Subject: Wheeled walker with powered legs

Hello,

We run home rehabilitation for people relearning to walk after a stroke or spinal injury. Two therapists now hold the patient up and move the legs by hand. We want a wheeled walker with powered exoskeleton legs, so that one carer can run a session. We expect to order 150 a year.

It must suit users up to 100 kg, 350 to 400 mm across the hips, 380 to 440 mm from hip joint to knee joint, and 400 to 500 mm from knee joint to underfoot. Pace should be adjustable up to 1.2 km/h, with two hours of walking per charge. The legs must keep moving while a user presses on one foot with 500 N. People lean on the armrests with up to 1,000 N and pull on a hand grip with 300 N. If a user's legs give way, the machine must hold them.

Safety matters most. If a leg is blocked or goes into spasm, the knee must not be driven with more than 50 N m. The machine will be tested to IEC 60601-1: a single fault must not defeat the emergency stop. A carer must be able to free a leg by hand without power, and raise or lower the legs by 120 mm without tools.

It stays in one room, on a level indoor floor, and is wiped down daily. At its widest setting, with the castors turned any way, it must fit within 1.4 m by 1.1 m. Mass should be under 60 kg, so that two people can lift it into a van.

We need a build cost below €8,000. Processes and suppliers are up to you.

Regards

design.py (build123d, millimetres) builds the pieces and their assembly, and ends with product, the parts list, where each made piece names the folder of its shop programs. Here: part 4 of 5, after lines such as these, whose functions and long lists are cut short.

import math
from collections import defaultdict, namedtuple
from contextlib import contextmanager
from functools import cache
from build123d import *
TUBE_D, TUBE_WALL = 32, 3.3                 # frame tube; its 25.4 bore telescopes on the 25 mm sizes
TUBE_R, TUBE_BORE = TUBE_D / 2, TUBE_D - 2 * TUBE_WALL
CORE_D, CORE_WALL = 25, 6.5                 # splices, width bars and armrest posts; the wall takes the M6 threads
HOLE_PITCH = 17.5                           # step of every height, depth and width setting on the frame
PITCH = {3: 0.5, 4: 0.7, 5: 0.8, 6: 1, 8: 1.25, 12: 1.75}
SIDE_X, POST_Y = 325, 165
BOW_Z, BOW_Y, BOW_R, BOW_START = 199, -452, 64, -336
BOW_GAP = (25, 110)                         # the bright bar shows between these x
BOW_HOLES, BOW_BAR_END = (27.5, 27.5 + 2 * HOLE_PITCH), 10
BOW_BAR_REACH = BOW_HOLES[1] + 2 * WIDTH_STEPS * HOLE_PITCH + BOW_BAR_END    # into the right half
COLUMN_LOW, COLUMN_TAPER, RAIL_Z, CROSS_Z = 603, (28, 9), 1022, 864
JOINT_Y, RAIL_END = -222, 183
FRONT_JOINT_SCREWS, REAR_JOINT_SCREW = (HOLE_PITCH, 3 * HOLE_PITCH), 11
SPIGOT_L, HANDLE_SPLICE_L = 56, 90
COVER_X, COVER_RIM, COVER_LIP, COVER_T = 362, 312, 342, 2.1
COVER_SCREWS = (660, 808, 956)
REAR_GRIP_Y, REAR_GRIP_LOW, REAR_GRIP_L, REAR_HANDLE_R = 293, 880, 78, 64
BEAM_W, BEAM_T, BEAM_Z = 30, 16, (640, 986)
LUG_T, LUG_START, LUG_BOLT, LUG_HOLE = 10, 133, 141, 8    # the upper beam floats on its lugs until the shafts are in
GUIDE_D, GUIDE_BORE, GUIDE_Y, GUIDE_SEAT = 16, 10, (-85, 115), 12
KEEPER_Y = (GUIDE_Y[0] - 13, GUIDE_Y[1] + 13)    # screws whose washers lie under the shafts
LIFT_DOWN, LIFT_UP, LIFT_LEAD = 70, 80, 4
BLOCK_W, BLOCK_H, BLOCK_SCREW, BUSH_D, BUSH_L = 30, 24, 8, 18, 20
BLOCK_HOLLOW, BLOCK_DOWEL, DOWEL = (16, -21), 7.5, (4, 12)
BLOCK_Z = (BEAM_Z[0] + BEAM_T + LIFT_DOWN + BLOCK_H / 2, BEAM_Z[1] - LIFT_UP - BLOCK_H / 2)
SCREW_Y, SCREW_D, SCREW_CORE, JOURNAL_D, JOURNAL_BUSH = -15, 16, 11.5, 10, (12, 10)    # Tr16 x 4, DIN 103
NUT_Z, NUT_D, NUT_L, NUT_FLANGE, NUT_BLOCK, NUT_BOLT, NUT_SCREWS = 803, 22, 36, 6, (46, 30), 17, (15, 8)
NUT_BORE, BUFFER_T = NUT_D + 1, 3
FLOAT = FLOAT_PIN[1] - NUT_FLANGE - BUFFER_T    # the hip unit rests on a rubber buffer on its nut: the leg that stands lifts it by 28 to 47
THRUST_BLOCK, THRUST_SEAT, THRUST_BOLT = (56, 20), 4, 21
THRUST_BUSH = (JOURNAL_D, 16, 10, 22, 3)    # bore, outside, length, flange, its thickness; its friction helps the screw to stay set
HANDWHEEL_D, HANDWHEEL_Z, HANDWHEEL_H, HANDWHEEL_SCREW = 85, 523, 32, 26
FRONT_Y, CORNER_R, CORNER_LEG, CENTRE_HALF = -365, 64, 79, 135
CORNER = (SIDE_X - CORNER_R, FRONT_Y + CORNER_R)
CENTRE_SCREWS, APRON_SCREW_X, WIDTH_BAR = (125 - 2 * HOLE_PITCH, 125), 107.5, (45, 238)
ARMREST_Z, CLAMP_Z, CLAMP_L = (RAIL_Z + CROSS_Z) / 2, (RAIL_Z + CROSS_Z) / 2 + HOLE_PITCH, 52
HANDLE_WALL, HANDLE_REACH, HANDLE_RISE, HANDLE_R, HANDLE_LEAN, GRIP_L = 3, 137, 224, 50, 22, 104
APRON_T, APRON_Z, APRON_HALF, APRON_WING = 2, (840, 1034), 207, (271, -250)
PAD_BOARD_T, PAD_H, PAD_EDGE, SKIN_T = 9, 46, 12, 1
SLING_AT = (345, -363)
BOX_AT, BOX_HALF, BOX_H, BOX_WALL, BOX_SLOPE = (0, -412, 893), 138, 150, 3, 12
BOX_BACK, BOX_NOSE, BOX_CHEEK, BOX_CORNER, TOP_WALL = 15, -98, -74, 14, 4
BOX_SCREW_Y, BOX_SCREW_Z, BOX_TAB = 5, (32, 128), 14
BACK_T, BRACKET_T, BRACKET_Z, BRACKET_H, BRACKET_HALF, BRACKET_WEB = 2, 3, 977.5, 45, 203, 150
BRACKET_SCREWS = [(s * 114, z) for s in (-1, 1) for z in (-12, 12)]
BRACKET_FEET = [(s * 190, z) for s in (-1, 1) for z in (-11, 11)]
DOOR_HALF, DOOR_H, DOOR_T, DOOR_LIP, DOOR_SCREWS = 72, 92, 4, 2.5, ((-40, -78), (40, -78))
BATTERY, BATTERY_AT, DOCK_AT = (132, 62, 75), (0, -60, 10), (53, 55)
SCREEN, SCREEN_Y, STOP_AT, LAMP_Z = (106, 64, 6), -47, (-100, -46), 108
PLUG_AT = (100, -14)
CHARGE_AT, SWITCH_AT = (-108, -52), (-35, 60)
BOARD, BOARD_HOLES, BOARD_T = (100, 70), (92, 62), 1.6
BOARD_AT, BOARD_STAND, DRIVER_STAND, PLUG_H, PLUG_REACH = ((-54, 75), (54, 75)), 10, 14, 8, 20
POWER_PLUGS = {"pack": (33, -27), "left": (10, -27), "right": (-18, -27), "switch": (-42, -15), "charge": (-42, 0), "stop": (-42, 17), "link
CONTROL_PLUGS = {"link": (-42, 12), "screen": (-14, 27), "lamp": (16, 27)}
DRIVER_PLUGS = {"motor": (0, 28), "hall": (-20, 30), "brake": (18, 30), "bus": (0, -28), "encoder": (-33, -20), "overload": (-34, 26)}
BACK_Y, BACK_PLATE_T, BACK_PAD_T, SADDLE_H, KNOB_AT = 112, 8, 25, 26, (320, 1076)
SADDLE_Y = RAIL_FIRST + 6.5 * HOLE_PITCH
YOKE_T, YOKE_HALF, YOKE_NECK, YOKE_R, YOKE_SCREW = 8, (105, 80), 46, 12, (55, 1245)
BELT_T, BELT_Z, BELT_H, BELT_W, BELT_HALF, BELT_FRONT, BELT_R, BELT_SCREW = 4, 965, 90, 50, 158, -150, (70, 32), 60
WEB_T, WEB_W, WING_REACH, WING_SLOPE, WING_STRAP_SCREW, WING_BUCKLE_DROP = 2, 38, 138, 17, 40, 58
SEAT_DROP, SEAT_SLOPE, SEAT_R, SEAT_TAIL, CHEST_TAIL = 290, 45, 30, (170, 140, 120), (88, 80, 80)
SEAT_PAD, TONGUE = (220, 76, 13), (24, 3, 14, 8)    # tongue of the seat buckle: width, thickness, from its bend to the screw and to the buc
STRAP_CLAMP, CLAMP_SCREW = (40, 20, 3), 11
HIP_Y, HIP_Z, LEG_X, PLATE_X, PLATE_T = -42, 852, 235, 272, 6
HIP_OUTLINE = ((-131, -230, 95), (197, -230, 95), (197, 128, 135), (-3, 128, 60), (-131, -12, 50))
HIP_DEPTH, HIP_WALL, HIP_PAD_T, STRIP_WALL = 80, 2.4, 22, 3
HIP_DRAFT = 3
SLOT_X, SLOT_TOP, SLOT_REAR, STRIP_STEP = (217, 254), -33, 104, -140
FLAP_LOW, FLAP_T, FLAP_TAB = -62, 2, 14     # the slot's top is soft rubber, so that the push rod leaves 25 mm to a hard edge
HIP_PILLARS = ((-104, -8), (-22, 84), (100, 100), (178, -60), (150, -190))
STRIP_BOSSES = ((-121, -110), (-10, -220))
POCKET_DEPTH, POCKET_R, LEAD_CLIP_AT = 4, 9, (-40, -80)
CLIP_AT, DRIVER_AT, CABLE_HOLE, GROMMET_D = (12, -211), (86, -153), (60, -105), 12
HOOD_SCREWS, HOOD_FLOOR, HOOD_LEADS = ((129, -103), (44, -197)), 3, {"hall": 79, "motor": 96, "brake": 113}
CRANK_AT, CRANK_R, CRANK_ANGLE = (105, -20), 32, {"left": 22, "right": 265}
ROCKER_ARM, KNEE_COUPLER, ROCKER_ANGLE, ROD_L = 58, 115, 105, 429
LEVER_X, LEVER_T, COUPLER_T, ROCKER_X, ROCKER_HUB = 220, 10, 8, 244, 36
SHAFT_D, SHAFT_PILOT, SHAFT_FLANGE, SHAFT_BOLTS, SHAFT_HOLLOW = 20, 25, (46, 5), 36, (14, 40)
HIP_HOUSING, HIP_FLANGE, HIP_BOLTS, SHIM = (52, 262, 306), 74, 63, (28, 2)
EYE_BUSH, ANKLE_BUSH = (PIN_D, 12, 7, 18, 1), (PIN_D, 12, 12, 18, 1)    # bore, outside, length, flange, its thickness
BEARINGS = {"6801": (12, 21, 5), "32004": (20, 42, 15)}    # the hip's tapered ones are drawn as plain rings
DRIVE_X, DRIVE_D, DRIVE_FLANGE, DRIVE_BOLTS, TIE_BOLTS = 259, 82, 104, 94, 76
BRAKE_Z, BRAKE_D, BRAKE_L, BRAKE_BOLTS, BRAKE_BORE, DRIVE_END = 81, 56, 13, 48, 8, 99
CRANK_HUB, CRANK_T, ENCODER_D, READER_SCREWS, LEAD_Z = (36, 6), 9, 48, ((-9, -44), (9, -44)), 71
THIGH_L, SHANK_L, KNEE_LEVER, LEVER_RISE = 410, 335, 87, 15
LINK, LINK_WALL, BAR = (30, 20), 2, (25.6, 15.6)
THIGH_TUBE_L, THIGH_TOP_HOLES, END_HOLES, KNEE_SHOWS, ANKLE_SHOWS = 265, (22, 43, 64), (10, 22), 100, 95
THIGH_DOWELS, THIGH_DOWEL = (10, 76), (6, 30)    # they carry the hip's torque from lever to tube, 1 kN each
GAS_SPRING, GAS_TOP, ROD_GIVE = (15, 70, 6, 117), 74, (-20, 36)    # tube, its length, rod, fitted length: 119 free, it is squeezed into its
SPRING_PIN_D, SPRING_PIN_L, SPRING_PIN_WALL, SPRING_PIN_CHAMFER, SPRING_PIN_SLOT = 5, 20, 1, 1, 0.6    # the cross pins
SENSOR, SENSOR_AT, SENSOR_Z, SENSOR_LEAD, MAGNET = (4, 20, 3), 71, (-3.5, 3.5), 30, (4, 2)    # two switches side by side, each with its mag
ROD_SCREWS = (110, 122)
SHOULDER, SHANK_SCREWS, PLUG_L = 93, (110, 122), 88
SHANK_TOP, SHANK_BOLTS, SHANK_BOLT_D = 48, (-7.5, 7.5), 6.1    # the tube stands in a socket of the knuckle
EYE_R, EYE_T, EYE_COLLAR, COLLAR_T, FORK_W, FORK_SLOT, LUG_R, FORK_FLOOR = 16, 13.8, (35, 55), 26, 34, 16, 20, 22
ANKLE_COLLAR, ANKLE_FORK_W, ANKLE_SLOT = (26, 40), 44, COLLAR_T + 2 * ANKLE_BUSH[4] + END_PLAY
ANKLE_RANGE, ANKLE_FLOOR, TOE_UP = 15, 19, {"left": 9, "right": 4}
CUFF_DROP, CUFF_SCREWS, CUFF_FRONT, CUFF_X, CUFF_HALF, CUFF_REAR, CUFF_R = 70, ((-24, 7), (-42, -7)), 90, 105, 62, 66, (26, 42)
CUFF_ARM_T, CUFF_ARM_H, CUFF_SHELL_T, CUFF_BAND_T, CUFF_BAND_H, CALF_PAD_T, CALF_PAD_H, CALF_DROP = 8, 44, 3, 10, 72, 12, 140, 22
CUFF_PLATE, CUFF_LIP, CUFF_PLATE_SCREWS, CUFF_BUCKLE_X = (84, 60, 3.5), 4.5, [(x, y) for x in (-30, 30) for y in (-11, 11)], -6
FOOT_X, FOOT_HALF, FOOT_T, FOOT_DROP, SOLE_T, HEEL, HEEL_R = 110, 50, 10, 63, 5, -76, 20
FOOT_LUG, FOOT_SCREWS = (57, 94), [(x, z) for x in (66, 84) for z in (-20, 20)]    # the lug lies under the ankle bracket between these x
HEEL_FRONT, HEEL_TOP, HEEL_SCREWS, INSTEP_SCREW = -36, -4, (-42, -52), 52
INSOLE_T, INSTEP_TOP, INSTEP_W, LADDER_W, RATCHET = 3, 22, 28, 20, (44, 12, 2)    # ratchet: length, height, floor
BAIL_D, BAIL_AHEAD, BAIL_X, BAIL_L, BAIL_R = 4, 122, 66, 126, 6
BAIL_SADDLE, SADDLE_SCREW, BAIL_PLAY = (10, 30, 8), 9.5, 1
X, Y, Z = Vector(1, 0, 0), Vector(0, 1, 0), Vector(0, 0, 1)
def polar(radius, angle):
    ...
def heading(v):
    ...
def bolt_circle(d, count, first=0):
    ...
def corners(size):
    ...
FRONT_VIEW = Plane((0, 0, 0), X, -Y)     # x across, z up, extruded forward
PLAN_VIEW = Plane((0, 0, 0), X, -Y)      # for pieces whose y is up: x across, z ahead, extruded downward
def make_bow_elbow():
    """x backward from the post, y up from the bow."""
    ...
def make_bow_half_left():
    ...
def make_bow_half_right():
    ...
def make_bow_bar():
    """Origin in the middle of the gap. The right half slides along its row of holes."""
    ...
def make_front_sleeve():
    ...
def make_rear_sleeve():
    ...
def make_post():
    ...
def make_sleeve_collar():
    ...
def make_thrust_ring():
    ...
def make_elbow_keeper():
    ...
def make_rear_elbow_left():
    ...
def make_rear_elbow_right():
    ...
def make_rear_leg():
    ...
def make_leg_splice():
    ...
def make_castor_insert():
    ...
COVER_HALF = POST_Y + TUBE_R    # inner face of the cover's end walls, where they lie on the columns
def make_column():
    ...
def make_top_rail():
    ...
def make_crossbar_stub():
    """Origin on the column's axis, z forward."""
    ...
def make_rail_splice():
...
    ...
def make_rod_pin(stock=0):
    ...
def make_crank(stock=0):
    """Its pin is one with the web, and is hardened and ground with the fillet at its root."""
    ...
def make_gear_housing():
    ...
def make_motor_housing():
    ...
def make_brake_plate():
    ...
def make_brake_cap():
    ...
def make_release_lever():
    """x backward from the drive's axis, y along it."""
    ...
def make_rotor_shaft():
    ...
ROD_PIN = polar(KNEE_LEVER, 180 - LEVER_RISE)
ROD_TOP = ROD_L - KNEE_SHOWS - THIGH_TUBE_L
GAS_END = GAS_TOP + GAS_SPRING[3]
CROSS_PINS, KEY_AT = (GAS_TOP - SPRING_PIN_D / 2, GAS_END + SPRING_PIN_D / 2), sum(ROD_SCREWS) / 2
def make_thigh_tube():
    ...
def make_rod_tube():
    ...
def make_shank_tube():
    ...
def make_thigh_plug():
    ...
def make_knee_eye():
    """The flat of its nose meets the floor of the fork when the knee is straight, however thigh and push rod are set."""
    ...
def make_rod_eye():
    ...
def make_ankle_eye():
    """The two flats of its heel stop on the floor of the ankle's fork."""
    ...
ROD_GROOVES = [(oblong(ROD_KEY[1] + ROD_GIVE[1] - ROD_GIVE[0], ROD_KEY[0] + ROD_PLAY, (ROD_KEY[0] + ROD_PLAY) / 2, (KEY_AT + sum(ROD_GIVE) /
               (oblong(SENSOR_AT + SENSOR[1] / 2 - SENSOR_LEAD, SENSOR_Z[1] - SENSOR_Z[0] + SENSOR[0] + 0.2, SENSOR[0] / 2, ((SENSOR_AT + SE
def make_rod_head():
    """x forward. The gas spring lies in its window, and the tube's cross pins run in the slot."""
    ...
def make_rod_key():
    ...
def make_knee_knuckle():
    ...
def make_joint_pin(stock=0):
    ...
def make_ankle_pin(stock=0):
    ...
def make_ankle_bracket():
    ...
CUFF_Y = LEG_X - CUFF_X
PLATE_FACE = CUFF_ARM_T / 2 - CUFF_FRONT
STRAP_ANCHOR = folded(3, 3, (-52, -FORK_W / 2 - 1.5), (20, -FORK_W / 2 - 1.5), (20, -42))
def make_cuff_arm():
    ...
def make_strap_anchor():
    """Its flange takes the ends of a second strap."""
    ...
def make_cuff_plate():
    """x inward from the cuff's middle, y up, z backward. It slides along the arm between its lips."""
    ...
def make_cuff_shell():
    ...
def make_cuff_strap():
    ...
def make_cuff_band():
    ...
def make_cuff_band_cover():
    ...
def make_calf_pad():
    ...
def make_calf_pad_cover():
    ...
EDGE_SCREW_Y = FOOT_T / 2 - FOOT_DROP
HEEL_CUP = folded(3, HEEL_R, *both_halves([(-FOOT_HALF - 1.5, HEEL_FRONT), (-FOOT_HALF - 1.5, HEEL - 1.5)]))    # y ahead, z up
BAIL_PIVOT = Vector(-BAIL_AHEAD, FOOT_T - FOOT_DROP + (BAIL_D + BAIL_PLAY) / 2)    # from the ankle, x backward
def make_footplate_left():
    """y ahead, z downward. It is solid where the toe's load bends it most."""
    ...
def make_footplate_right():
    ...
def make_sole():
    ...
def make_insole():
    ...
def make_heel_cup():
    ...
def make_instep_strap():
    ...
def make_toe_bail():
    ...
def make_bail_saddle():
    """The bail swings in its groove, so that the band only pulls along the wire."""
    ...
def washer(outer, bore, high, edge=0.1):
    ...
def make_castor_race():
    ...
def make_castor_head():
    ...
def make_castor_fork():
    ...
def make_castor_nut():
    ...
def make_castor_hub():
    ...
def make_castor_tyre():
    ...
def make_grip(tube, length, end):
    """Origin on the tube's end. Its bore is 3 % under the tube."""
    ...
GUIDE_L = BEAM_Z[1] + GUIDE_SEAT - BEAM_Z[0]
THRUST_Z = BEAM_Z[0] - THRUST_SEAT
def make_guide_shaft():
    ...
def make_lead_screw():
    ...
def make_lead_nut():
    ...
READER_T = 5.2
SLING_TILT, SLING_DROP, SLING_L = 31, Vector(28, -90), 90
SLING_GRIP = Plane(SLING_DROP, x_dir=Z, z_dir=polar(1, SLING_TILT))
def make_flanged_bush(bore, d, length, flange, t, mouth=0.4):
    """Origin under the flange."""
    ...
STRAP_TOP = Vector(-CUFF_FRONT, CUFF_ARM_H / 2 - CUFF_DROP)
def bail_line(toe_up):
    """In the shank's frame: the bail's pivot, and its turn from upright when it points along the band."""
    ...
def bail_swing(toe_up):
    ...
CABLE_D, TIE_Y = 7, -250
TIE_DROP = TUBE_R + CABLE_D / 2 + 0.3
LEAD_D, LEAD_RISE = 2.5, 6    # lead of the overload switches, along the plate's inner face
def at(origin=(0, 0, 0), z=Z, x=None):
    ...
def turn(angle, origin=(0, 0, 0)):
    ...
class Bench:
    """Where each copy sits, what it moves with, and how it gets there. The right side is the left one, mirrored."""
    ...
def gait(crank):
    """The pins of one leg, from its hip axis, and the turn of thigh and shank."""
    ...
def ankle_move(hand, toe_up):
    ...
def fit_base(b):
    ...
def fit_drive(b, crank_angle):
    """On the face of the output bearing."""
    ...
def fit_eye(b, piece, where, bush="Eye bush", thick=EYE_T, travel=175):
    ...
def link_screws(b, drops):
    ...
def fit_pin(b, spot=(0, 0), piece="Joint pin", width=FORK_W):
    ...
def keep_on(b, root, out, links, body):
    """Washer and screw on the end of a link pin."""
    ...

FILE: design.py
def fit_coupler(b, name, pose, end, z, flanges, come):
    """flanges: the side of each bush's flange, at the crank and at the other end."""
    with b.on(name, turn(heading(end - pose.pin), pose.pin + Z * z)), b.group(name, come, 25):
        link = b.put(name.capitalize())
        for x, out in zip((0, (end - pose.pin).length), flanges):
            b.several("Link bush", [X * x + out * (COUPLER_T / 2)], out, 15, press=link)
    b.joint(name, "crank", name, pose.pin)


def fit_push_rod(b):
    """On the rod's upper pin. Head, spring and key go into the tube as one, and the cross pins shut them in."""
    front, floor = -LINK[0] / 2, ROD_GROOVES[1][1] - BAR[0] / 2
    tube = b.put("Rod tube", Pos(0, -ROD_TOP, 0), even="z")
    b.several("Magnet", [(front, -SENSOR_AT, across) for across in SENSOR_Z], -X, 10, z=X, glue=tube)
    with b.on("rod head"), b.group("spring link", Y, GAS_END):
        head = fit_eye(b, "Rod head", turn(180), "Link bush", 2 * COUPLER_T)
        for across in SENSOR_Z:
            b.put("Overload switch", at((floor, -SENSOR_AT, across), -X, Z), -X, 10, "x", glue=head)
        spring = b.put("Gas spring", at((0, -GAS_TOP), -Y), Z, 20, "y")
        key = b.put("Rod key", at((front + LINK_WALL, -KEY_AT), X, Z), -X, 10, "x", "rod")
    b.screws("Button", 4, 5, [(front, -s) for s in ROD_SCREWS], -X)
    pins = [b.put("Cross pin", turn(angle, (0, -s, SPRING_PIN_L / 2)), Z, 25, "x", press=tube) for s, angle in zip(CROSS_PINS, (180, 0))]    # slots away from the spring
    fit_eye(b, "Rod eye", Pos(0, -ROD_L, 0))
    link_screws(b, [ROD_L - KNEE_SHOWS - s for s in END_HOLES])
    b.joint("push rod", "rocker", "rod head")
    b.joint("spring link", "rod head", "rod", (0, -KEY_AT), b.way(-Y), "slide", range=list(ROD_GIVE), holds_by=[spring, pins[1]],
            after={b.named("crank"): 90 - CRANK_ANGLE[b.hand]})
    b.stops += [{"joint": b.named("spring link"), "at": give, "between": [key, head]} for give in ROD_GIVE]
    b.springs.append({"copy": spring, "from": [b.named("rod head"), b.point((0, -GAS_TOP))], "to": [b.named("rod"), b.point((0, -GAS_END))], "window": True})


def fit_linkage(b, pose):
    """On the hip axis, in the leg's plane. All links are hung on the thigh first, and go on the crank pin as its shaft enters the bearings."""
    inner, outer, root = (x - LEG_X for x in (*LEVER_FACES, ROCKER_X))
    stride = [gait(angle) for angle in range(360)]    # the linkage itself ends the swing of hip and knee
    hips, knees = [p.hip - pose.hip for p in stride], [p.shank - p.hip - pose.shank + pose.hip for p in stride]
    b.joint("hip", "carriage", "thigh", range=[round(min(hips), 2), round(max(hips), 2)])
    b.joint("knee rocker", "thigh", "rocker")
    with b.group("thigh", -Z, 100):
        with b.on("thigh", turn(pose.hip)):
            lever = b.put("Thigh lever", Pos(0, 0, LEVER_X - LEG_X), even="z")
            b.several("Coupler pin", [LEVER_PIN + Z * outer], -Z, 25, z=Z, press=lever)
            b.put("Hip shaft", Pos(0, 0, inner), -Z, 100)
            b.screws("Button", 5, 14, [p + Z * (inner - SHAFT_FLANGE[1]) for p in bolt_circle(SHAFT_BOLTS, 4, 45)], -Z)
            with b.group("thigh link", -Y):
                b.put("Thigh tube", Pos(0, -THIGH_TOP, 0), even="z")
                b.put("Thigh plug", Pos(0, -THIGH_TOP, 0), Y, PLUG_L + 5, "z")
                fit_eye(b, "Knee eye", Pos(0, -THIGH_L, 0))
                link_screws(b, [THIGH_L - KNEE_SHOWS - s for s in END_HOLES])
            b.screws("Button", 5, 25, [(0, -THIGH_TOP - s, inner) for s in THIGH_TOP_HOLES], -Z)
            b.several("Thigh dowel", [(0, -THIGH_TOP - s, inner) for s in THIGH_DOWELS], -Z, 35, z=Z, press=lever)
        fit_coupler(b, "hip coupler", pose, pose.lever, outer + LINK_W - COUPLER_T / 2, (Z, -Z), Z)
        keep_on(b, pose.lever + Z * outer, Z, 1, "thigh")
        with b.group("rocker", Z, 90):
            with b.on("rocker", turn(heading(pose.rocker) + ROCKER_ANGLE / 2), "y"):
                rocker = b.put("Knee rocker", Pos(0, 0, root))
                for x, out in zip(HUB_ENDS, (-Z, Z)):
                    b.several("Rocker bush", [Z * (x - LEG_X)], out, 15, press=rocker)
                for piece, spot in zip(("Coupler pin", "Rod pin"), ROCKER_PINS):
                    b.several(piece, [spot + Z * root], Z, 40, z=-Z, press=rocker)
            fit_coupler(b, "knee coupler", pose, pose.rocker, root - LINK_W + COUPLER_T / 2, (Z, Z), -Z)
            keep_on(b, pose.rocker + Z * root, -Z, 1, "rocker")
            with b.on("rod", turn(heading(pose.rod_foot - pose.rod_top) + 90, pose.rod_top)), b.group("push rod", -Z):
                fit_push_rod(b)
            keep_on(b, pose.rod_top + Z * root, -Z, 2, "rocker")
        b.put("Shim", Pos(0, 0, JOURNAL_END - LEG_X), Z, body="thigh")
    keep_on(b, pose.pin + Z * root, -Z, 2, "crank")
    with b.on("thigh"):
        end = HIP_HOUSING[2] - LEG_X
        b.put("Large washer M8", Pos(0, 0, end), Z)
        b.screws("Button", 8, 16, [(0, 0, end + 2)], Z)
    b.joint("knee", "thigh", "shank", pose.knee, range=[round(min(knees), 2), round(max(knees), 2)])
    for link, body, spot in (("knee coupler", "rocker", pose.rocker), ("hip coupler", "thigh", pose.lever), ("rod", "shank", pose.rod_foot)):
        b.loop(link, body, spot)


def fit_cuff(b):
    arm_face, anchor_face = FORK_W / 2 + CUFF_ARM_T, -FORK_W / 2 - STRAP_ANCHOR.t
    b.put("Cuff arm", come=Y)
    b.screws("Button", 6, 40, [(x, arm_face, 0) for x in SHANK_BOLTS], Y)
    b.put("Strap anchor", come=-Y)
    for face, out, length in ((arm_face, Y, 20), (anchor_face, -Y, 16)):
        b.screws("Button", 6, length, [(x, face, b.side * z) for x, z in CUFF_SCREWS], out)
    with b.group("cuff", Y, 150):
        shell = b.put("Cuff shell")
        covers = [shell]
        for piece, middle, height, way in (("Cuff band", 0, CUFF_BAND_H, (X, 50)), ("Calf pad", -CALF_DROP, CALF_PAD_H, (Z, 150))):
            with b.on(where=Pos(0, 0, middle - b.side * height / 2)), b.group(piece, *way):
                foam = b.put(piece)
                covers.append(b.put(f"{piece} cover", come=Z * b.side, travel=height + 5, glue=foam))
        b.join(covers[1], glue=shell, sew=covers[2])
        strap = b.lay("Cuff strap", Location(), "wound")
        b.buckle("Cuff buckle", at((CUFF_BUCKLE_X, CUFF_Y + CUFF_HALF + CUFF_SHELL_T + WEB_T, 0), Y, X), strap)
        with b.on(where=at((PLATE_FACE, CUFF_Y, 0), X, Y)):
            with b.group("cuff plate", -Z):
                b.several("Clinch nut M5", [Z * CUFF_PLATE[2]], Z, 10, press=b.put("Cuff plate", even="y"))
            b.screws("Sunk", 3, 8, CUFF_PLATE_SCREWS, -Z)
    face = Vector(-CUFF_FRONT - CUFF_ARM_T / 2, CUFF_Y, 0)
    b.several("Washer M5", [face], -X, 10)
    b.screws("Button", 5, 16, [face - X], -X)


def fit_foot(b, toe_up):
    """On the ankle axis."""
    bracket = b.put("Ankle bracket", even="x")
    with b.on(where=at((0, 0, FOOT_X - LEG_X), -X, Z), even="x"):
        top = FOOT_T - FOOT_DROP
        with b.group("footplate", -Y):
            plate = b.put(f"Footplate {b.hand}", PLAN_VIEW.offset(-top).location)
            b.tools.append({"on": plate, "at": b.point((0, top, 45)), "payload_kg": 9})
            b.put("Sole", PLAN_VIEW.offset(FOOT_DROP).location, -Y, glue=plate)
            b.put("Insole", PLAN_VIEW.offset(-top - INSOLE_T).location, Y, glue=plate)
            b.put("Toe bail", Pos(BAIL_X, BAIL_PIVOT.Y, BAIL_AHEAD) * Rot(bail_swing(toe_up), 0, 0), Y, 20, body="bail")
            b.put("Bail saddle", at((BAIL_X, top, BAIL_AHEAD), Y, X))
            b.steps[-1]["path"] = [b.way(Y * (BAIL_D + 1)), b.way(Z * BAIL_SADDLE[1])]    # in through the bail's loop
            b.screws("Button", 4, 16, [(BAIL_X, top + BAIL_SADDLE[2], BAIL_AHEAD + s * SADDLE_SCREW) for s in (-1, 1)], Y)
            b.put("Heel cup", at((0, 0, 0), Y, -X), -Z)
            with b.on(where=Pos(0, 0, INSTEP_SCREW), even="z"), b.group("instep strap", Y):
                strap = b.put("Instep strap")
                ratchet = b.place("Instep buckle", at((0, INSTEP_TOP + WEB_T / 2, 0), Y, X), "y")
                b.step([ratchet, b.place("Ladder strap", Location())], Y, 40)
                b.join(ratchet, sew=strap)
            for out in (X, -X):
                anchor = Vector(0, EDGE_SCREW_Y, INSTEP_SCREW) + out * (FOOT_HALF + WEB_T)
                b.several("Large washer M4", [anchor], out, 10)
                b.screws("Button", 4, 10, [anchor + out, *[Vector(0, EDGE_SCREW_Y, z) + out * (FOOT_HALF + HEEL_CUP.t) for z in HEEL_SCREWS]], out)
        b.screws("Sunk", 6, 20, [(x, -FOOT_DROP, z) for x, z in FOOT_SCREWS], -Y)
    return bracket


def fit_shank(b, toe_up):
    """On the knee axis."""
    with b.group("shank", -Y, 40):
        b.put("Knee knuckle", even="z")
        b.put("Shank tube", Pos(0, -SHANK_TOP, 0), -Y, even="z")
        eye = fit_eye(b, "Ankle eye", Pos(0, -SHANK_L, 0), "Ankle bush", COLLAR_T)
        link_screws(b, SHANK_SCREWS)    # for a longer shank they go in the tube's lower holes
        with b.on(where=at((0, -CUFF_DROP, 0), Y, X), even="z"):
            fit_cuff(b)
    fit_pin(b)
    fit_pin(b, ROD_PIN)
    strap_z = FOOT_X + BAIL_X - LEG_X
    with b.on("foot", turn(-toe_up, (0, -SHANK_L))):
        with b.group("foot", -Y, 40):
            bracket = fit_foot(b, toe_up)
        fit_pin(b, piece="Ankle pin", width=ANKLE_FORK_W)
        b.joint("ankle", "shank", "foot", range=[toe_up - ANKLE_RANGE, toe_up + ANKLE_RANGE], after={b.named("handwheel"): 360 * LIFT_UP / LIFT_LEAD})
        b.stops += [{"joint": b.named("ankle"), "at": toe_up + s * ANKLE_RANGE, "between": [eye, bracket]} for s in (-1, 1)]
        b.joint("bail", "foot", "bail", BAIL_PIVOT + Z * strap_z, slack=True)
    pivot, lean = bail_line(toe_up)
    strap = b.lay(f"Toe strap {b.hand}", Pos(0, 0, strap_z), "threaded", "z")
    b.springs.append({"copy": strap, "from": [b.named("shank"), b.point(STRAP_TOP + Z * strap_z)], "to": [b.named("bail"), b.point(pivot + polar(BAIL_L, 90 + lean) + Z * strap_z)]})


def fit_hip_unit(b):
    """On the hip plate's inner face. Gives the slide blocks, the nut block, the lead nut, its buffer and a screw that it hangs on."""
    pose, outer = gait(CRANK_ANGLE[b.hand]), Z * PLATE_T
    plate = b.put("Hip plate", Pos(outer / 2), even="z")
    b.several("Standoff M3x14", DRIVER_POSTS, -Z, 20, z=Z, press=plate)
    b.put("Grommet", Pos(Vector(CABLE_HOLE) + outer), Z, 15, snap=plate)
    b.put("Cable clip", Pos(Vector(CLIP_AT) + outer), Z, 15, snap=plate)
    b.put("Lead clip", at(LEAD_CLIP_AT, -Z, X), -Z, 15, snap=plate)
    with b.group("slot strip", -Z):
        b.several("Insert M4", STRIP_BOSSES, Z, 15, press=b.put(f"Slot strip {b.hand}", even="z"))    # melted in
    b.several("Cover pillar", HIP_PILLARS, -Z, 20)
    b.screws("Button", 4, 14, [Vector(p) + outer for p in HIP_PILLARS + STRIP_BOSSES], Z)
    wide = BEARINGS["32004"][2]
    with b.group("hip bearings", -Z):
        housing = b.put("Hip housing")
        b.bearing("32004", Pos(0, 0, HIP_HOUSING[1] - PLATE_X), -Z, inner="thigh", seat=housing)
        b.put("Hip spacer", Pos(0, 0, HIP_HOUSING[1] - PLATE_X + wide), Z, body="thigh")
        b.bearing("32004", Pos(0, 0, HIP_HOUSING[2] - PLATE_X - wide), Z, inner="thigh", seat=housing)
    with b.on(where=Pos(*CRANK_AT, DRIVE_X - PLATE_X), even="x"):
        fit_drive(b, CRANK_ANGLE[b.hand])
    b.screws("Cap", 5, 16, [p + outer for p in FLANGE_BOLTS], Z)
    b.put("Driver board", Pos(*DRIVER_AT, DRIVER_STAND), Z, even="x")
    b.screws("Button", 3, 6, [p + Z * (DRIVER_STAND + BOARD_T) for p in DRIVER_POSTS], Z)
    with b.group("driver cover", Z):    # the leads are threaded through it before their plugs go on
        hood = b.put(f"Driver cover {b.hand}", even="z")
        for spot, out in HOOD_HOLES.values():
            b.several("Lead grommet", [spot], out, 10, snap=hood)
    b.screws("Button", 4, 8, [Vector(p) + outer + Z * HOOD_FLOOR for p in HOOD_SCREWS], Z)

    def dowels(block):
        b.several("Dowel", [(BLOCK_FOOT - 5, 0, s * BLOCK_DOWEL) for s in (-1, 1)], -X, 10, z=X, press=block)

    blocks, reach = [], Z * (SIDE_X - PLATE_X)
    for z in BLOCK_Z:
        for y in GUIDE_Y:
            with b.on(where=at(hip_spot(y, z) + reach, Y, Z)), b.group("slide block", X):
                blocks.append(b.put("Slide block"))
                b.put("Guide bush", Pos(0, 0, -BUSH_L / 2), Z, press=blocks[-1])
                dowels(blocks[-1])
    with b.on(where=at(hip_spot(SCREW_Y, NUT_Z) + reach, Y, Z)), b.group("nut block", X):
        holder = b.put("Nut block")
        dowels(holder)
        with b.on("nut", Pos(0, 0, -NUT_BLOCK[1] / 2 - BUFFER_T)), b.group("lead nut", -Z):
            nut = b.put("Lead nut")
            buffer = b.put("Nut buffer", come=Z, glue=nut)
        pins = b.several("Float pin", [(0, s * NUT_BOLT, -NUT_BLOCK[1] / 2) for s in (-1, 1)], -Z, 60)
    b.screws("Button", 5, 16, BLOCK_BOLTS, -Z)

    with b.on(where=Pos(0, 0, LEG_X - PLATE_X)):
        fit_linkage(b, pose)
        with b.on("shank", turn(pose.shank, pose.knee)):
            fit_shank(b, TOE_UP[b.hand])
    # The cover comes off with its pad and pillars, by the five screws in the plate's outer face
    with b.group("hip cover", -Z, HIP_DEPTH + 10):
        shell = b.put(f"Hip cover {b.hand}", even="z")
        wall = Plane((HIP_OUTLINE[0][0] + HIP_WALL, 0, 0), Z.rotate(Axis.Y, -HIP_DRAFT), -X.rotate(Axis.Y, -HIP_DRAFT))
        b.put("Slot flap", wall.location * Pos(SLOT_X[0] - PLATE_X, 0, -FLAP_T / 2), -wall.z_dir, 10, "z", glue=shell)
    b.screws("Button", 4, 10, [(*p, -HIP_DEPTH) for p in HIP_PILLARS], -Z)
    with b.on(where=Pos(0, 0, -HIP_DEPTH), even="z"), b.group("hip pad", -Z):
        foam = b.put(f"Hip pad {b.hand}", glue=shell)
        b.put(f"Hip pad cover {b.hand}", come=-Z, glue=foam)
    return blocks, holder, nut, buffer, pins[0]

def fit_lift(b, lower, blocks, holder, nut, buffer, pin):
    with b.group("upper beam", X):
        upper = b.put("Upper beam", Pos(0, 0, BEAM_Z[1]), even="x")
        b.put("Journal bush", Pos(0, SCREW_Y, BEAM_Z[1] + 2), -Z, press=upper)
    for y in GUIDE_Y:
        b.put("Guide shaft", Pos(0, y, BEAM_Z[0]), -Z, GUIDE_L + 5)
    b.several("Large washer M6", [(0, y, BEAM_Z[0]) for y in KEEPER_Y], -Z, 10)
    b.screws("Button", 6, 12, [(0, y, BEAM_Z[0] - 1.6) for y in KEEPER_Y], -Z)
    b.screws("Set", 5, 6, [(GUIDE_D / 2 + 6, y, BEAM_Z[0] + BEAM_T / 2) for y in GUIDE_Y], X)
    lugs = [Vector(0, s * LUG_BOLT, BEAM_Z[1] - LUG_T) for s in (-1, 1)]    # tightened once the shafts have lined the beam up
    b.several("Washer M6", lugs, -Z, 10)
    b.screws("Cap", 6, 25, [p - Z * 1.6 for p in lugs], -Z)
    with b.on(where=Pos(0, SCREW_Y, 0)):
        low = BEAM_Z[0] - THRUST_BLOCK[1]
        screw = b.put("Lead screw", come=-Z, travel=GUIDE_L + 5, body="handwheel")
        b.put("Support ring", Pos(0, 0, THRUST_Z + THRUST_BUSH[4]), -Z, 120, body="handwheel")
        with b.group("thrust block", -Z, 120):
            block = b.put("Thrust block", Pos(0, 0, BEAM_Z[0]))
            b.put("Thrust bush", Pos(0, 0, THRUST_Z), Z, press=block)
        b.screws("Cap", 6, 25, [(0, s * THRUST_BOLT, low + 7) for s in (-1, 1)], -Z)
        b.put("Handwheel", Pos(0, 0, HANDWHEEL_Z), -Z, body="handwheel")
        b.screws("Button", 5, 8, [(JOURNAL_D / 2 + 7, 0, HANDWHEEL_Z + HANDWHEEL_SCREW)], X, "handwheel")
        turns = [360 * mm / LIFT_LEAD for mm in (-LIFT_DOWN, LIFT_UP)]
        swing = {b.named("crank"): 150 - CRANK_ANGLE[b.hand], b.named("spring link"): 0, **ankle_move(b.hand, ANKLE_RANGE)}
        setting = {"holds_by": [screw, nut], "after": swing}
        b.joint("handwheel", "frame", "handwheel", (0, 0, HANDWHEEL_Z), -Z, range=turns, **setting)
        b.joint("lift", "frame", "nut", (0, 0, NUT_Z), Z, "slide", range=[-LIFT_DOWN, LIFT_UP], **setting)
        b.joint("float", "nut", "carriage", (0, 0, NUT_Z), Z, "slide", range=[0, FLOAT], holds_by="load")
    b.couples.append({"follows": b.named("lift"), "drive": b.named("handwheel"), "ratio": LIFT_LEAD / 360, "between": [nut, screw], "unit": True})
    for joint, place, pair in (("lift", -LIFT_DOWN, [blocks[0], lower]), ("lift", LIFT_UP, [blocks[-1], upper]), ("float", 0, [holder, buffer]), ("float", FLOAT, [pin, nut])):
        b.stops.append({"joint": b.named(joint), "at": place, "between": pair})


def fit_side(b):
    with b.on(where=Pos(SIDE_X, 0, 0)):
        front = b.put("Column", Pos(0, -POST_Y, 0), even="x")
        beam = b.put("Lower beam", Pos(0, 0, BEAM_Z[0]), Y, even="x", weld=front)
        rear = b.put("Column", turn(180, (0, POST_Y)), Y, even="x", weld=beam)
        for angle, column, come in ((180, front, Y), (0, rear, -Y)):
            b.put("Beam lug", turn(angle, (0, 0, BEAM_Z[1])), come, 20, "x", weld=column)
        b.put("Top rail", at((0, 0, RAIL_Z), Y, X), Z, weld=[front, rear])
        b.put("Crossbar stub", at((0, -POST_Y, CROSS_Z), -Y, X), -Y, even="x", weld=front)
        b.put("Rail splice", at((0, JOINT_Y, RAIL_Z), Y, X), -Y, 80)
        b.put("Handle splice", at((0, RAIL_END, RAIL_Z), Y, X), Y)
        handle = b.put("Rear handle", at((0, 0, RAIL_Z), X, Y), Y, even="z")
        b.tube_screws([(0, y, RAIL_Z) for y in (*[JOINT_Y + s for s in FRONT_JOINT_SCREWS], RAIL_END - REAR_JOINT_SCREW, RAIL_END + REAR_JOINT_SCREW)], X)
        b.put("Rear grip", at((0, REAR_GRIP_Y, REAR_GRIP_LOW + 3), -Z), -Z, 100, press=handle)
    with b.on("carriage", at((PLATE_X, HIP_Y, HIP_Z), X, Y)), b.group("hip unit", -Z, 150):
        carriage = fit_hip_unit(b)
    with b.on(where=Pos(SIDE_X, 0, 0)):
        fit_lift(b, beam, *carriage)
        fit_base(b)
        b.put(f"Back bracket {b.hand}", Pos(0, SADDLE_Y, RAIL_Z), Z, even="x")
        b.bolts([(0, SADDLE_Y + s * HOLE_PITCH / 2, RAIL_Z) for s in (-1, 1)], X, 5, TUBE_R + 5)
    b.put(f"Side cover {b.hand}", at((0, 0, 0), X, Y), X, even="z")
    b.tube_screws([(SIDE_X, 0, z) for z in COVER_SCREWS], Y, -Y, d=4, length=6, radius=COVER_HALF + COVER_T + 0.5)


def fit_armrest(b):
    lean = Z.rotate(Axis.Y, -HANDLE_LEAN)
    with b.group("armrest", X, 80):
        lower = b.put("Corner bend", at((*CORNER, CROSS_Z), Z, X), even="diagonal")
        post = b.put("Armrest post", Pos(ARMREST_AT + Z * ARMREST_Z), Z, even="z", weld=lower)
        clamp_at = ARMREST_AT + Z * CLAMP_Z
        with b.group("handle", Z, 100):
            clamp = b.put("Handle clamp", Pos(clamp_at))
            handle = b.put(f"Front handle {b.hand}", at(clamp_at, lean.cross(Y), -Y), -Y, even="z", weld=clamp)
            b.put("Front grip", at(clamp_at - Y * HANDLE_REACH + lean * HANDLE_RISE, lean), lean, 120, press=handle)
        b.put("Corner bend", at((*CORNER, RAIL_Z), -Z, -Y), Z, even="diagonal", weld=post)
        b.tube_screws([clamp_at + Z * (s * HOLE_PITCH) for s in (-1, 1)], X, -X)
    return lower


def fit_forearm_pad(b):
    under = RAIL_Z + TUBE_R
    with b.group("forearm pad"):
        board = b.put("Forearm board", Pos(0, 0, under + PAD_BOARD_T / 2), even="z")
        b.several("Tee nut", [p + Z * (under + PAD_BOARD_T) for p in PAD_NUTS], Z, 15, press=board)    # driven in by their prongs
        foam = b.put(f"Forearm foam {b.hand}", Pos(0, 0, under), Z, even="x", glue=board)
        b.put(f"Forearm cover {b.hand}", Pos(0, 0, under), Z, even="x", glue=[foam, board])
    b.steps[-1] = {"put": b.steps[-1]["put"], "path": [Z * 15, Y * 50, Z * 160]}    # in behind the handle
    for spot in PAD_BOLTS:
        bolt = b.place("Button screw M5x40", at(Vector(*CORNER, RAIL_Z - TUBE_R) + spot, -Z))
        b.steps.append({"put": [bolt], "path": [b.way(Z * -44), b.way(spot.normalized() * 25)]})
    with b.on(where=at((*SLING_AT, under), -Y, X), even="z"):
        grip = SLING_GRIP.location
        b.step([b.place("Sling strap", Location()), b.place("Sling core", grip * Pos(0, 0, -SLING_L / 2), "y"), b.place("Sling foam", grip, "y")], -Y, 20)
        b.several("Washer M5", [(0, -WEB_T, 0)], -Y, 10)
        b.screws("Button", 5, 10, [(0, -WEB_T - 1, 0)], -Y)


def fit_control_box(b):
    top = BOX_TOP.location
    shell = b.put("Box shell")
    for out in (X, -X):
        b.several("Insert M3", [Vector(0, BOX_SCREW_Y, z) + out * BOX_HALF for z in BOX_SCREW_Z], out, 10, press=shell)    # melted in
    with b.group("fascia", BOX_TOP.z_dir):
        fascia = b.put("Box fascia", top, glue=shell)
        b.put("Touch screen", top * Pos(0, SCREEN_Y, -2), -BOX_TOP.z_dir, glue=fascia)
    b.unit([("Stop button", None), ("Stop button head", None)], top * Pos(*STOP_AT, -2), BOX_TOP.z_dir)
    b.put("Panel nut M16", top * Pos(*STOP_AT, -TOP_WALL - 4), -BOX_TOP.z_dir, 30)
    b.put("Lamp", at((0, BOX_NOSE, LAMP_Z), -Y, X), -Y, glue=shell)
    b.put("Main switch", at((-BOX_HALF, *SWITCH_AT), -X, Z), -X, snap=shell)
    b.put("Charge socket", at((*CHARGE_AT, 0), -Z), -Z)
    b.put("Panel nut M8", Pos(*CHARGE_AT, BOX_WALL + 0.4), Z, 15)
    for s in (-1, 1):
        b.put("Leg socket", at((s * PLUG_AT[0], PLUG_AT[1], 0), -Z), -Z)
        b.put("Panel nut M16", Pos(s * PLUG_AT[0], PLUG_AT[1], BOX_WALL), Z, 15)
    dock = Vector(DOCK_AT[0], BAY_END, DOCK_AT[1])
    b.several("Battery dock", [dock], -Y, 80)
    b.several("Panel nut M16", [dock + Y * 2.5], Y, 15)
    feet = [Vector(x, BOX_REAR, BRACKET_Z - BOX_AT[2] + z) for x, z in BRACKET_SCREWS]
    with b.group("box back", Y):
        back = b.put("Box back")
        b.put("Box gasket", FRONT_VIEW.offset(BACK_T - BOX_REAR).location, -Y, glue=back)
        b.several("Clinch nut M4", [p - Y * BACK_T for p in feet], -Y, 10, press=back)
        posts = [Vector(x + p.X, BOX_REAR, z + p.Y) for x, z in BOARD_AT for p in corners(BOARD_HOLES)]
        b.several("Standoff M3x10", posts, Y, 15, z=-Y, press=back)
        for piece, (x, z) in zip(("Power board", "Control board"), BOARD_AT):
            b.put(piece, at((x, BOX_REAR - BOARD_STAND, z), -Y, X), -Y)
        b.screws("Button", 3, 6, [p - Y * (BOARD_STAND + BOARD_T) for p in posts], -Y)
    for out in (X, -X):
        b.screws("Button", 3, 6, [Vector(0, BOX_SCREW_Y, z) + out * (BOX_HALF + BACK_T) for z in BOX_SCREW_Z], out)
    b.put("Box bracket", Pos(-Vector(BOX_AT) + Z * BRACKET_Z), Y)
    b.screws("Button", 4, 8, [p + Y * BRACKET_T for p in feet], Y)
    b.put("Battery", Pos(BATTERY_AT), -Y, 80)    # it plugs itself in
    b.put("Battery door", come=-Y)
    b.several("Tapping screw", [(x, y, -DOOR_LIP) for x, y in DOOR_SCREWS], -Z, 12)


def fit_back(b, anchors):
    def clamp(name, thick, length):
        middle, way = CLAMPS[name]
        along = polar(1, way)
        with b.on(where=at((middle.X, BACK_REAR + thick, middle.Y), Y, Vector(along.X, 0, along.Y))):
            b.put("Strap clamp", come=Z, travel=10)
            b.screws("Button", 5, length, [(k * CLAMP_SCREW, 0, STRAP_CLAMP[2]) for k in (-1, 1)], Z)

    face = at((0, BACK_Y, 0), -Y, X)
    with b.group("back", Z, 120):
        plate = b.put("Back plate", face)
        foam = b.put("Back pad", face, -Y, glue=plate)
        b.put("Back pad cover", face, -Y, glue=foam)
    b.several("Star knob", [(s * KNOB_AT[0], BACK_REAR, KNOB_AT[1]) for s in (-1, 1)], Y, 25)
    belt = b.lay("Waist belt", Pos(0, 0, BELT_Z), "wound")
    b.buckle("Belt buckle", at((0, BELT_FRONT - BELT_T / 2, BELT_Z), -Y, X), belt)
    with b.on(where=at((0, 0, 0), X, Y)), b.group("yoke", Y, 580):
        yoke = b.put("Yoke webbing")
        padding = b.put("Yoke padding", come=Y, travel=280, glue=yoke)
        b.put("Yoke facing", come=Y, travel=280, glue=padding)    # its edges are turned in and sewn to the webbing
    for b.side in (-1, 1):
        with b.on(where=SEAT_PLANE.location):
            wing = b.lay("Wing strap", Location(), "threaded", "z")
            adjuster = b.buckle("Wing buckle", at((LOOP_Y - WEB_T / 2, -WING_BUCKLE_DROP, 0), -X, Y), wing)
            strap = b.lay("Seat strap", Location(), "threaded", "z", tie=[anchors[b.side], adjuster])    # round the bar of each; at the front it is sewn to itself
            with b.on(where=at(((LOOP_Y + SEAT_FRONT - SEAT_R / 2) / 2, WEB_T / 2 - SEAT_DROP, 0), Y, X)), b.group("seat pad", Z, 20):
                pad = b.put("Seat pad")
                b.put("Seat pad cover", come=Z, travel=20, glue=pad, sew=strap)
        across = YOKE_NECK + WEB_W / 2
        catch = b.buckle("Harness buckle", at((across, CHEST_BUCKLE.X, CHEST_BUCKLE.Y - WEB_T / 2), -Z, Y), yoke)
        b.lay("Chest strap", at((across, 0, 0), X, Y), "threaded", "z", sew=belt, tie=catch)
        for name, thick, length in (("yoke", WEB_T, 12), ("belt", BELT_T, 14), ("wing", WEB_T, 12)):
            clamp(name, thick, length)


def fit_leg_cables(b, crossbar):
    plug = Vector(BOX_AT) + Vector(PLUG_AT)
    outlet = plug + Vector(26, 0, -29)
    b.step([b.place("Leg plug", at(plug, -Z, X)), b.place("Plug boot", at(outlet, X))], -Z, 15)
    b.lay("Cable tie", at((SIDE_X, TIE_Y, CROSS_Z), -Y, X), "tied", "z", tie=crossbar)

    def on_plate(spot):
        return Vector(PLATE_X + LEAD_LEVEL, HIP_Y + spot[0], HIP_Z + spot[1])

    plugs = {name: on_plate((DRIVER_AT[0] + b.side * u, DRIVER_AT[1] + v)) for name, (u, v) in DRIVER_PLUGS.items()}
    holes = {name: on_plate(tuple(spot)) for name, (spot, _) in HOOD_HOLES.items()}
    clip, stripped = on_plate(CLIP_AT), holes["bus"] + Y * 8
    b.cable(CABLE_D, (outlet + X * 40, X), ((262, -408, 826), (1, 0.45, -0.35)), ((322, -325, 812), (0.15, 1, 0.15)), ((SIDE_X, TIE_Y, CROSS_Z - TIE_DROP), Y),
            ((302, -208, 812), (-0.2, 0.1, -1)), ((295, -200, 715), (-0.05, 0.15, -1)), (clip + Vector(-2, -110, 8), (0, 1, -0.2), "carriage"),
            (clip, Y, "carriage"), (holes["bus"], Y, "carriage"), (stripped, Y, "carriage"))
    with b.on("carriage"):
        for apart, finish in ((1.2, "red rubber"), (-1.2, "black rubber")):    # its cores
            pole = plugs["bus"] - Y * (2 * apart)
            b.cable(2.3, (stripped + Z * apart, Y), (Vector(pole.X, pole.Y - 12, stripped.Z + apart), Y), (pole - Z * PLUG_REACH, Z), (pole, Z), finish=finish)
        y, z = HIP_Y + CRANK_AT[0], HIP_Z + CRANK_AT[1]
        hole = Vector(PLATE_X + PLATE_T / 2, HIP_Y + CABLE_HOLE[0], HIP_Z + CABLE_HOLE[1])
        stator, brake = Vector(DRIVE_X + LEAD_Z, y, z - 28.2), Vector(DRIVE_X + BRAKE_Z + 9, y, z - BRAKE_D / 2)
        for name, d, start, free in (("motor", 4, stator, 12), ("hall", 3, stator, 12), ("brake", 3, brake, 8)):
            b.cable(d, (start, -Z), (start - Z * free, -Z), (holes[name], -Z), (holes[name] - Z * 4, -Z))
            b.cable(1.5, (holes[name] - Z * 4, -Z), *[(plugs[name] + Z * PLUG_REACH, -Z)] * (name == "motor"), (plugs[name], -Z))
        b.cable(3, ((DRIVE_X - READER_T / 2, y, z - 50), -Z), ((DRIVE_X, hole.Y + 22, hole.Z + 12), (0, -1, -0.6)), (hole + Y * 2, X),
                ((PLATE_X + LEAD_LEVEL, hole.Y + 2, hole.Z - 14), -Z), (plugs["encoder"], -Z))
        pose, inside = gait(CRANK_ANGLE[b.hand]), X * (LEAD_LEVEL + LEAD_RISE)
        down = Vector(0, *tuple((pose.rod_foot - pose.rod_top).normalized())[:2])
        groove = Vector(LEG_X, HIP_Y + pose.rod_top.X, HIP_Z + pose.rod_top.Y) + down.cross(X) * (BAR[0] / 2 - ROD_GROOVES[1][1] / 2)
        held = on_plate(LEAD_CLIP_AT) - inside
        tail = groove + down * (SENSOR_AT - SENSOR[1] / 2)
        for across in SENSOR_Z:    # both switches share one lead
            b.cable(1.5, (tail + X * across, -down, "rod head"), (tail - down * 10 + X * (across / 4), -down, "rod head"))
        b.cable(LEAD_D, (tail - down * 10, -down, "rod head"), (groove + down * (SENSOR_LEAD + 12), -down, "rod head"),
                (groove + down * (SENSOR_LEAD - 4) + down.cross(X) * 9 + X * 14, X, "rod head"), (held + Vector(-2, -52, 8), (0, 0.3, -1)), (held + Vector(0, -32, -12), Y),
                (held, Y), (hole + Vector(-PLATE_T / 2 - LEAD_RISE - 2, -16, 0), Y), (hole - Y * 2, X),
                (hole + Vector(LEAD_LEVEL - PLATE_T / 2, 2 - 11 * b.side, 0), (0, -b.side, -0.5)), (plugs["overload"], -Z))


def fit_box_wires(b):
    power, control = ({name: Vector(x + u, BOX_REAR - BOARD_STAND - BOARD_T - PLUG_H + 2, z + v) for name, (u, v) in plugs.items()}
                      for (x, z), plugs in zip(BOARD_AT, (POWER_PLUGS, CONTROL_PLUGS)))
    stop, screen = BOX_TOP.from_local_coords((*STOP_AT, -30)), BOX_TOP.from_local_coords((20, SCREEN_Y, -2 - SCREEN[2]))
    dock = Vector(DOCK_AT[0], BAY_END + 8.5, DOCK_AT[1] + 7.5)
    for dz, finish in ((1.25, "red rubber"), (-1.25, "black rubber")):    # each has both its leads; the loops let the shell come off
        apart = 1.6 * dz
        b.cable(3, (dock - X * apart, Z), ((5, -19, 102 - apart), -X), ((-21 + apart, -18, 72), -Z), (power["pack"] + X * (2 * dz), Y), finish=finish)
        loop = [(Vector(x, y, SWITCH_AT[1] + 2 * dz), way) for x, y, way in ((17 - BOX_HALF, SWITCH_AT[0], X), (-110, -48, -Y), (-98, -62, X), (-86, -48, Y))]
        b.cable(2, *loop, (power["switch"] + Z * dz, Y), finish=finish)
        b.cable(1.5, ((0, BOX_NOSE + 8, LAMP_Z + dz), Y), ((50, -40, 100 + dz), (0.5, 1, 0)), (control["lamp"] + X * dz, Y), finish=finish)
    b.cable(2, ((*CHARGE_AT, 13), Z), ((-121, -62, 55), Z), ((-114, -44, 76), Y), (power["charge"], Y))
    b.cable(2, (stop, -BOX_TOP.z_dir), ((-100, -50, 96), -Y), ((-90, -62, 94), X), ((-80, -48, 93), Y), (power["stop"], Y))
    b.cable(4, ((-PLUG_AT[0], PLUG_AT[1], 12), Z), ((-101, -32, 30), -Y), ((-101, -52, 32), -Y), ((-88, -66, 36), X), ((-75, -52, 40), Y), (power["right"], Y))
    b.cable(4, ((*PLUG_AT, 12), Z), ((70, -17, 32), -X), ((-20, -17, 32), -X), (power["left"], Y))
    b.cable(3, (power["link"], -Y), ((power["link"] + control["link"]) / 2 - Y * 13, X), (control["link"], Y))
    b.cable(3, (screen, -BOX_TOP.z_dir), (control["screen"] + Vector(-4, -24, 0), Y), (control["screen"], Y))


def fit_walker(b):
    gap = Vector(sum(BOW_GAP) / 2, BOW_Y, BOW_Z)
    fit_side(b)
    b.put("Bow bar", at(gap, X, Z), -X, BOW_HOLES[1] + BOW_BAR_END + 5)
    b.side = -1
    with b.group("right side", X, BOW_BAR_REACH + 5):
        fit_side(b)
    b.side = 1
    b.tube_screws([(x, BOW_Y, BOW_Z) for s in BOW_HOLES for x in (BOW_GAP[0] - s, BOW_GAP[1] + s)], Z, -Z)
    with b.group("front frame", -Y, SPIGOT_L + 5):
        with b.group("apron"):
            apron = b.put("Apron")
            b.several("Clinch nut M5", [(x, APRON_Y + APRON_T, BRACKET_Z + z) for x, z in BRACKET_FEET], Y, 10, press=apron)
        for z in (CROSS_Z, RAIL_Z):
            with b.group("centre tube", -Y):
                b.put("Centre tube", at((0, FRONT_Y, z), X, Y))
                for out in (X, -X):
                    b.put("Width bar", at((0, FRONT_Y, z), out, Y), out, CENTRE_HALF)
                b.tube_screws([(s * x, FRONT_Y, z) for s in (-1, 1) for x in CENTRE_SCREWS], -Z)
        b.tube_screws([(s * APRON_SCREW_X, FRONT_Y, CROSS_Z) for s in (-1, 1)], Y, length=12, radius=TUBE_R + APRON_T)
        anchors, crossbar = {}, {}
        for b.side in (-1, 1):
            anchors[b.side] = b.put("Seat buckle", SEAT_PLANE.location * SEAT_BUCKLE.location, Y)
            b.tube_screws([(APRON_SCREW_X, FRONT_Y, RAIL_Z)], Y, length=16, radius=TUBE_R + APRON_T + TONGUE[1])
            crossbar[b.side] = fit_armrest(b)
    for b.side in (-1, 1):
        for z, out in ((CROSS_Z, -Z), (RAIL_Z, Z)):
            b.tube_screws([Vector(*CORNER, z) + p for p in CORNER_SCREWS], out)
    with b.on(where=Pos(BOX_AT)):
        with b.group("control box", -Y):
            fit_control_box(b)
        fit_box_wires(b)
    b.screws("Button", 5, 10, [(x, APRON_Y - BRACKET_T, BRACKET_Z + z) for x, z in BRACKET_FEET], -Y)
    for b.side in (-1, 1):
        fit_forearm_pad(b)
        fit_leg_cables(b, crossbar[b.side])
    fit_back(b, anchors)


# ---------------------------------------------------------------- product

ALLOY, SHEET, STEEL, RACE = "aluminium 6061-T6", "aluminium 5052-H32", "mild steel S235", "bearing steel 100Cr6"
WHITE, BLACK, ANODISED, BRIGHT = "white paint", "black paint", "#1b1b1d aluminium", "aluminium"
SCREWS = {"Button": "ISO7380", "Cap": "ISO4762", "Sunk": "ISO10642", "Set": "ISO4026"}
CASTOR = "swivel castor 125 x 32 with brake, stem M12 x 15, 100 kg"
LEAD_SCREW = "lead screw Tr16 x 4 with machined ends and flanged nut, self-locking"
OUTPUT_BEARING = "bolted crossed roller bearing 20 x 70 x 12, sealed"
HIP_BEARING = "tapered roller bearing 32004 X, 20 x 42 x 15"
REDUCER = "strain wave cup set, size 20, 100:1"
MOTOR = "frameless motor 60 x 15, 24 V, 0.75 N m at 3000 rpm, with Hall sensors"
BRAKE = "flat spring-applied brake 24 V 7 W, 0.6 N m, with hand release"
ENCODER = "absolute magnetic ring encoder 48, 5 V, SSI"
STOP_BUTTON = "emergency stop button 16 mm, 2 NC, 30 V 3 A"
LEG_PLUG = "M12 angled plug, 6 poles, 63 V 12 A"
SLING = "exercise handle with webbing loop"
BINDING = "ratchet buckle with 20 mm ladder strap"


def made(material, finish, *names):
    return {name: {"folder": name.lower().replace(" ", "_"), "material": material, "finish": finish} for name in names}


def bought(name, finish=None, material=None, grams=None, threads=None):
    entry = {"bought": name, "finish": finish, "material": material, "grams": grams, "threads": threads}
    return {key: value for key, value in entry.items() if value}


def thread(d, low, high, spot=Vector(), male=False, pitch=None):
    return {"male": male, "d": d, "pitch": pitch or PITCH[d], "from": spot + Z * low, "to": spot + Z * high}


if __name__ == "__main__":
    bench = Bench()
    fit_walker(bench)
    copies = bench.copies
    assembly = Compound(children=[
        *copies("Bow half left", make_bow_half_left()),  # Bow half left
        *copies("Bow half right", make_bow_half_right()),  # Bow half right
        *copies("Front sleeve", make_front_sleeve()),  # Front sleeve
        *copies("Rear sleeve", make_rear_sleeve()),  # Rear sleeve
        *copies("Rear leg", make_rear_leg()),  # Rear leg
        *copies("Column", make_column()),  # Column
        *copies("Top rail", make_top_rail()),  # Top rail
        *copies("Rear handle", make_rear_handle()),  # Rear handle
        *copies("Corner bend", make_corner_bend()),  # Corner bend
        *copies("Armrest post", make_armrest_post()),  # Armrest post
        *copies("Handle clamp", make_handle_clamp()),  # Handle clamp
        *copies("Front handle left", make_front_handle_left()),  # Front handle left
        *copies("Front handle right", make_front_handle_right()),  # Front handle right
        *copies("Centre tube", make_centre_tube()),  # Centre tube
        *copies("Sleeve collar", make_sleeve_collar()),  # Sleeve collar
        *copies("Castor insert", make_castor_insert()),  # Castor insert
        *copies("Crossbar stub", make_crossbar_stub()),  # Crossbar stub
        *copies("Lower beam", make_lower_beam()),  # Lower beam
        *copies("Upper beam", make_upper_beam()),  # Upper beam
        *copies("Beam lug", make_beam_lug()),  # Beam lug
        *copies("Back bracket left", make_back_bracket_left()),  # Back bracket left
        *copies("Back bracket right", make_back_bracket_right()),  # Back bracket right
        *copies("Back plate", make_back_plate()),  # Back plate
        *copies("Bow bar", make_bow_bar()),  # Bow bar
        *copies("Width bar", make_width_bar()),  # Width bar
        *copies("Leg splice", make_leg_splice()),  # Leg splice
        *copies("Rail splice", make_rail_splice()),  # Rail splice
        *copies("Handle splice", make_handle_splice()),  # Handle splice
        *copies("Elbow keeper", make_elbow_keeper()),  # Elbow keeper
        *copies("Cover pillar", make_cover_pillar()),  # Cover pillar
        *copies("Slide block", make_slide_block()),  # Slide block
        *copies("Nut block", make_nut_block()),  # Nut block
        *copies("Thrust block", make_thrust_block()),  # Thrust block
        *copies("Handwheel", make_handwheel()),  # Handwheel
        *copies("Hip housing", make_hip_housing()),  # Hip housing
        *copies("Hip spacer", make_hip_spacer()),  # Hip spacer
        *copies("Gear housing", make_gear_housing()),  # Gear housing
        *copies("Motor housing", make_motor_housing()),  # Motor housing
        *copies("Brake plate", make_brake_plate()),  # Brake plate
        *copies("Brake cap", make_brake_cap()),  # Brake cap
        *copies("Release lever", make_release_lever()),  # Release lever
        *copies("Thrust ring", make_thrust_ring()),  # Thrust ring
        *copies("Toe bail", make_toe_bail()),  # Toe bail
        *copies("Bail saddle", make_bail_saddle()),  # Bail saddle
        *copies("Post", make_post()),  # Post
        *copies("Bow elbow", make_bow_elbow()),  # Bow elbow
        *copies("Rear elbow left", make_rear_elbow_left()),  # Rear elbow left
        *copies("Rear elbow right", make_rear_elbow_right()),  # Rear elbow right
        *copies("Side cover left", make_side_cover_left()),  # Side cover left
        *copies("Side cover right", make_side_cover_right()),  # Side cover right
        *copies("Box shell", make_box_shell()),  # Box shell
        *copies("Apron", make_apron()),  # Apron
        *copies("Box back", make_box_back()),  # Box back
        *copies("Box gasket", make_box_gasket()),  # Box gasket
        *copies("Box bracket", make_box_bracket()),  # Box bracket
        *copies("Cuff arm", make_cuff_arm()),  # Cuff arm
        *copies("Strap anchor", make_strap_anchor()),  # Strap anchor
        *copies("Cuff shell", make_cuff_shell()),  # Cuff shell
        *copies("Cuff plate", make_cuff_plate()),  # Cuff plate
        *copies("Strap clamp", make_strap_clamp()),  # Strap clamp
        *copies("Footplate left", make_footplate_left()),  # Footplate left
        *copies("Footplate right", make_footplate_right()),  # Footplate right
        *copies("Forearm board", make_forearm_board()),  # Forearm board
        *copies("Forearm foam left", make_forearm_foam_left()),  # Forearm foam left
        *copies("Forearm foam right", make_forearm_foam_right()),  # Forearm foam right
        *copies("Back pad", make_back_pad()),  # Back pad
        *copies("Yoke padding", make_yoke_padding()),  # Yoke padding
        *copies("Hip pad left", make_hip_pad_left()),  # Hip pad left
        *copies("Hip pad right", make_hip_pad_right()),  # Hip pad right
        *copies("Cuff band", make_cuff_band()),  # Cuff band
        *copies("Calf pad", make_calf_pad()),  # Calf pad
        *copies("Forearm cover left", make_forearm_cover_left()),  # Forearm cover left
        *copies("Forearm cover right", make_forearm_cover_right()),  # Forearm cover right
        *copies("Yoke facing", make_yoke_facing()),  # Yoke facing
        *copies("Back pad cover", make_back_pad_cover()),  # Back pad cover
        *copies("Hip pad cover left", make_hip_pad_cover_left()),  # Hip pad cover left
        *copies("Hip pad cover right", make_hip_pad_cover_right()),  # Hip pad cover right
        *copies("Cuff band cover", make_cuff_band_cover()),  # Cuff band cover
        *copies("Calf pad cover", make_calf_pad_cover()),  # Calf pad cover
        *copies("Yoke webbing", make_yoke_webbing()),  # Yoke webbing
        *copies("Waist belt", make_waist_belt()),  # Waist belt
        *copies("Wing strap", make_wing_strap()),  # Wing strap
        *copies("Seat strap", make_seat_strap()),  # Seat strap
        *copies("Chest strap", make_chest_strap()),  # Chest strap
        *copies("Seat pad", make_seat_pad()),  # Seat pad
        *copies("Seat pad cover", make_seat_pad_cover()),  # Seat pad cover
        *copies("Cuff strap", make_cuff_strap()),  # Cuff strap
        *copies("Instep strap", make_instep_strap()),  # Instep strap
        *copies("Sole", make_sole()),  # Sole
        *copies("Insole", make_insole()),  # Insole
        *copies("Slot flap", make_slot_flap()),  # Slot flap
        *copies("Nut buffer", make_nut_buffer()),  # Nut buffer
        *copies("Heel cup", make_heel_cup()),  # Heel cup
        *copies("Battery door", make_battery_door()),  # Battery door
        *copies("Slot strip left", make_slot_strip_left()),  # Slot strip left
        *copies("Slot strip right", make_slot_strip_right()),  # Slot strip right
        *copies("Driver cover left", make_driver_cover_left()),  # Driver cover left
        *copies("Driver cover right", make_driver_cover_right()),  # Driver cover right

        *copies("Hip cover left", make_hip_cover_left()),  # Hip cover left
        *copies("Hip cover right", make_hip_cover_right()),  # Hip cover right
        *copies("Box fascia", make_box_fascia()),  # Box fascia
        *copies("Power board", make_power_board()),  # Power board
        *copies("Control board", make_control_board()),  # Control board
        *copies("Driver board", make_driver_board()),  # Driver board
        *copies("Hip plate", make_hip_plate()),  # Hip plate
        *copies("Thigh lever", make_thigh_lever()),  # Thigh lever
        *copies("Knee rocker", make_knee_rocker()),  # Knee rocker
        *copies("Hip coupler", make_hip_coupler()),  # Hip coupler
        *copies("Knee coupler", make_knee_coupler()),  # Knee coupler
        *copies("Knee eye", make_knee_eye()),  # Knee eye
        *copies("Rod eye", make_rod_eye()),  # Rod eye
        *copies("Ankle eye", make_ankle_eye()),  # Ankle eye
        *copies("Rod head", make_rod_head()),  # Rod head
        *copies("Rod key", make_rod_key()),  # Rod key
        *copies("Rod tube", make_rod_tube()),  # Rod tube
        *copies("Thigh tube", make_thigh_tube()),  # Thigh tube
        *copies("Shank tube", make_shank_tube()),  # Shank tube
        *copies("Thigh plug", make_thigh_plug()),  # Thigh plug
        *copies("Knee knuckle", make_knee_knuckle()),  # Knee knuckle
        *copies("Ankle bracket", make_ankle_bracket()),  # Ankle bracket
        *copies("Hip shaft", make_hip_shaft()),  # Hip shaft
        *copies("Crank", make_crank()),  # Crank
        *copies("Rotor shaft", make_rotor_shaft()),  # Rotor shaft
        *copies("Joint pin", make_joint_pin()),  # Joint pin
        *copies("Ankle pin", make_ankle_pin()),  # Ankle pin
        *copies("Rod pin", make_rod_pin()),  # Rod pin
        *copies("Coupler pin", make_coupler_pin()),  # Coupler pin
        *copies("Castor head", make_castor_head()),  # Castor head
        *copies("Castor race", make_castor_race()),  # Castor race
        *copies("Castor fork", make_castor_fork()),  # Castor fork
        *copies("Castor nut", make_castor_nut()),  # Castor nut
        *copies("Castor hub", make_castor_hub()),  # Castor hub
        *copies("Castor tyre", make_castor_tyre()),  # Castor tyre
        *copies("Front grip", make_grip(CORE_D, GRIP_L, 11)),  # Front grip
        *copies("Rear grip", make_grip(TUBE_D, REAR_GRIP_L, 9)),  # Rear grip
        *copies("Guide shaft", make_guide_shaft()),  # Guide shaft
        *copies("Guide bush", washer(BUSH_D, GUIDE_D + 0.05, BUSH_L)),  # Guide bush
        *copies("Journal bush", washer(JOURNAL_BUSH[0], JOURNAL_D + 0.05, JOURNAL_BUSH[1])),  # Journal bush
        *copies("Lead screw", make_lead_screw()),  # Lead screw
        *copies("Lead nut", make_lead_nut()),  # Lead nut
        *copies("Thrust bush", make_flanged_bush(*THRUST_BUSH)),  # Thrust bush
        *copies("Eye bush", make_flanged_bush(*EYE_BUSH)),  # Eye bush
        *copies("Ankle bush", make_flanged_bush(*ANKLE_BUSH)),  # Ankle bush
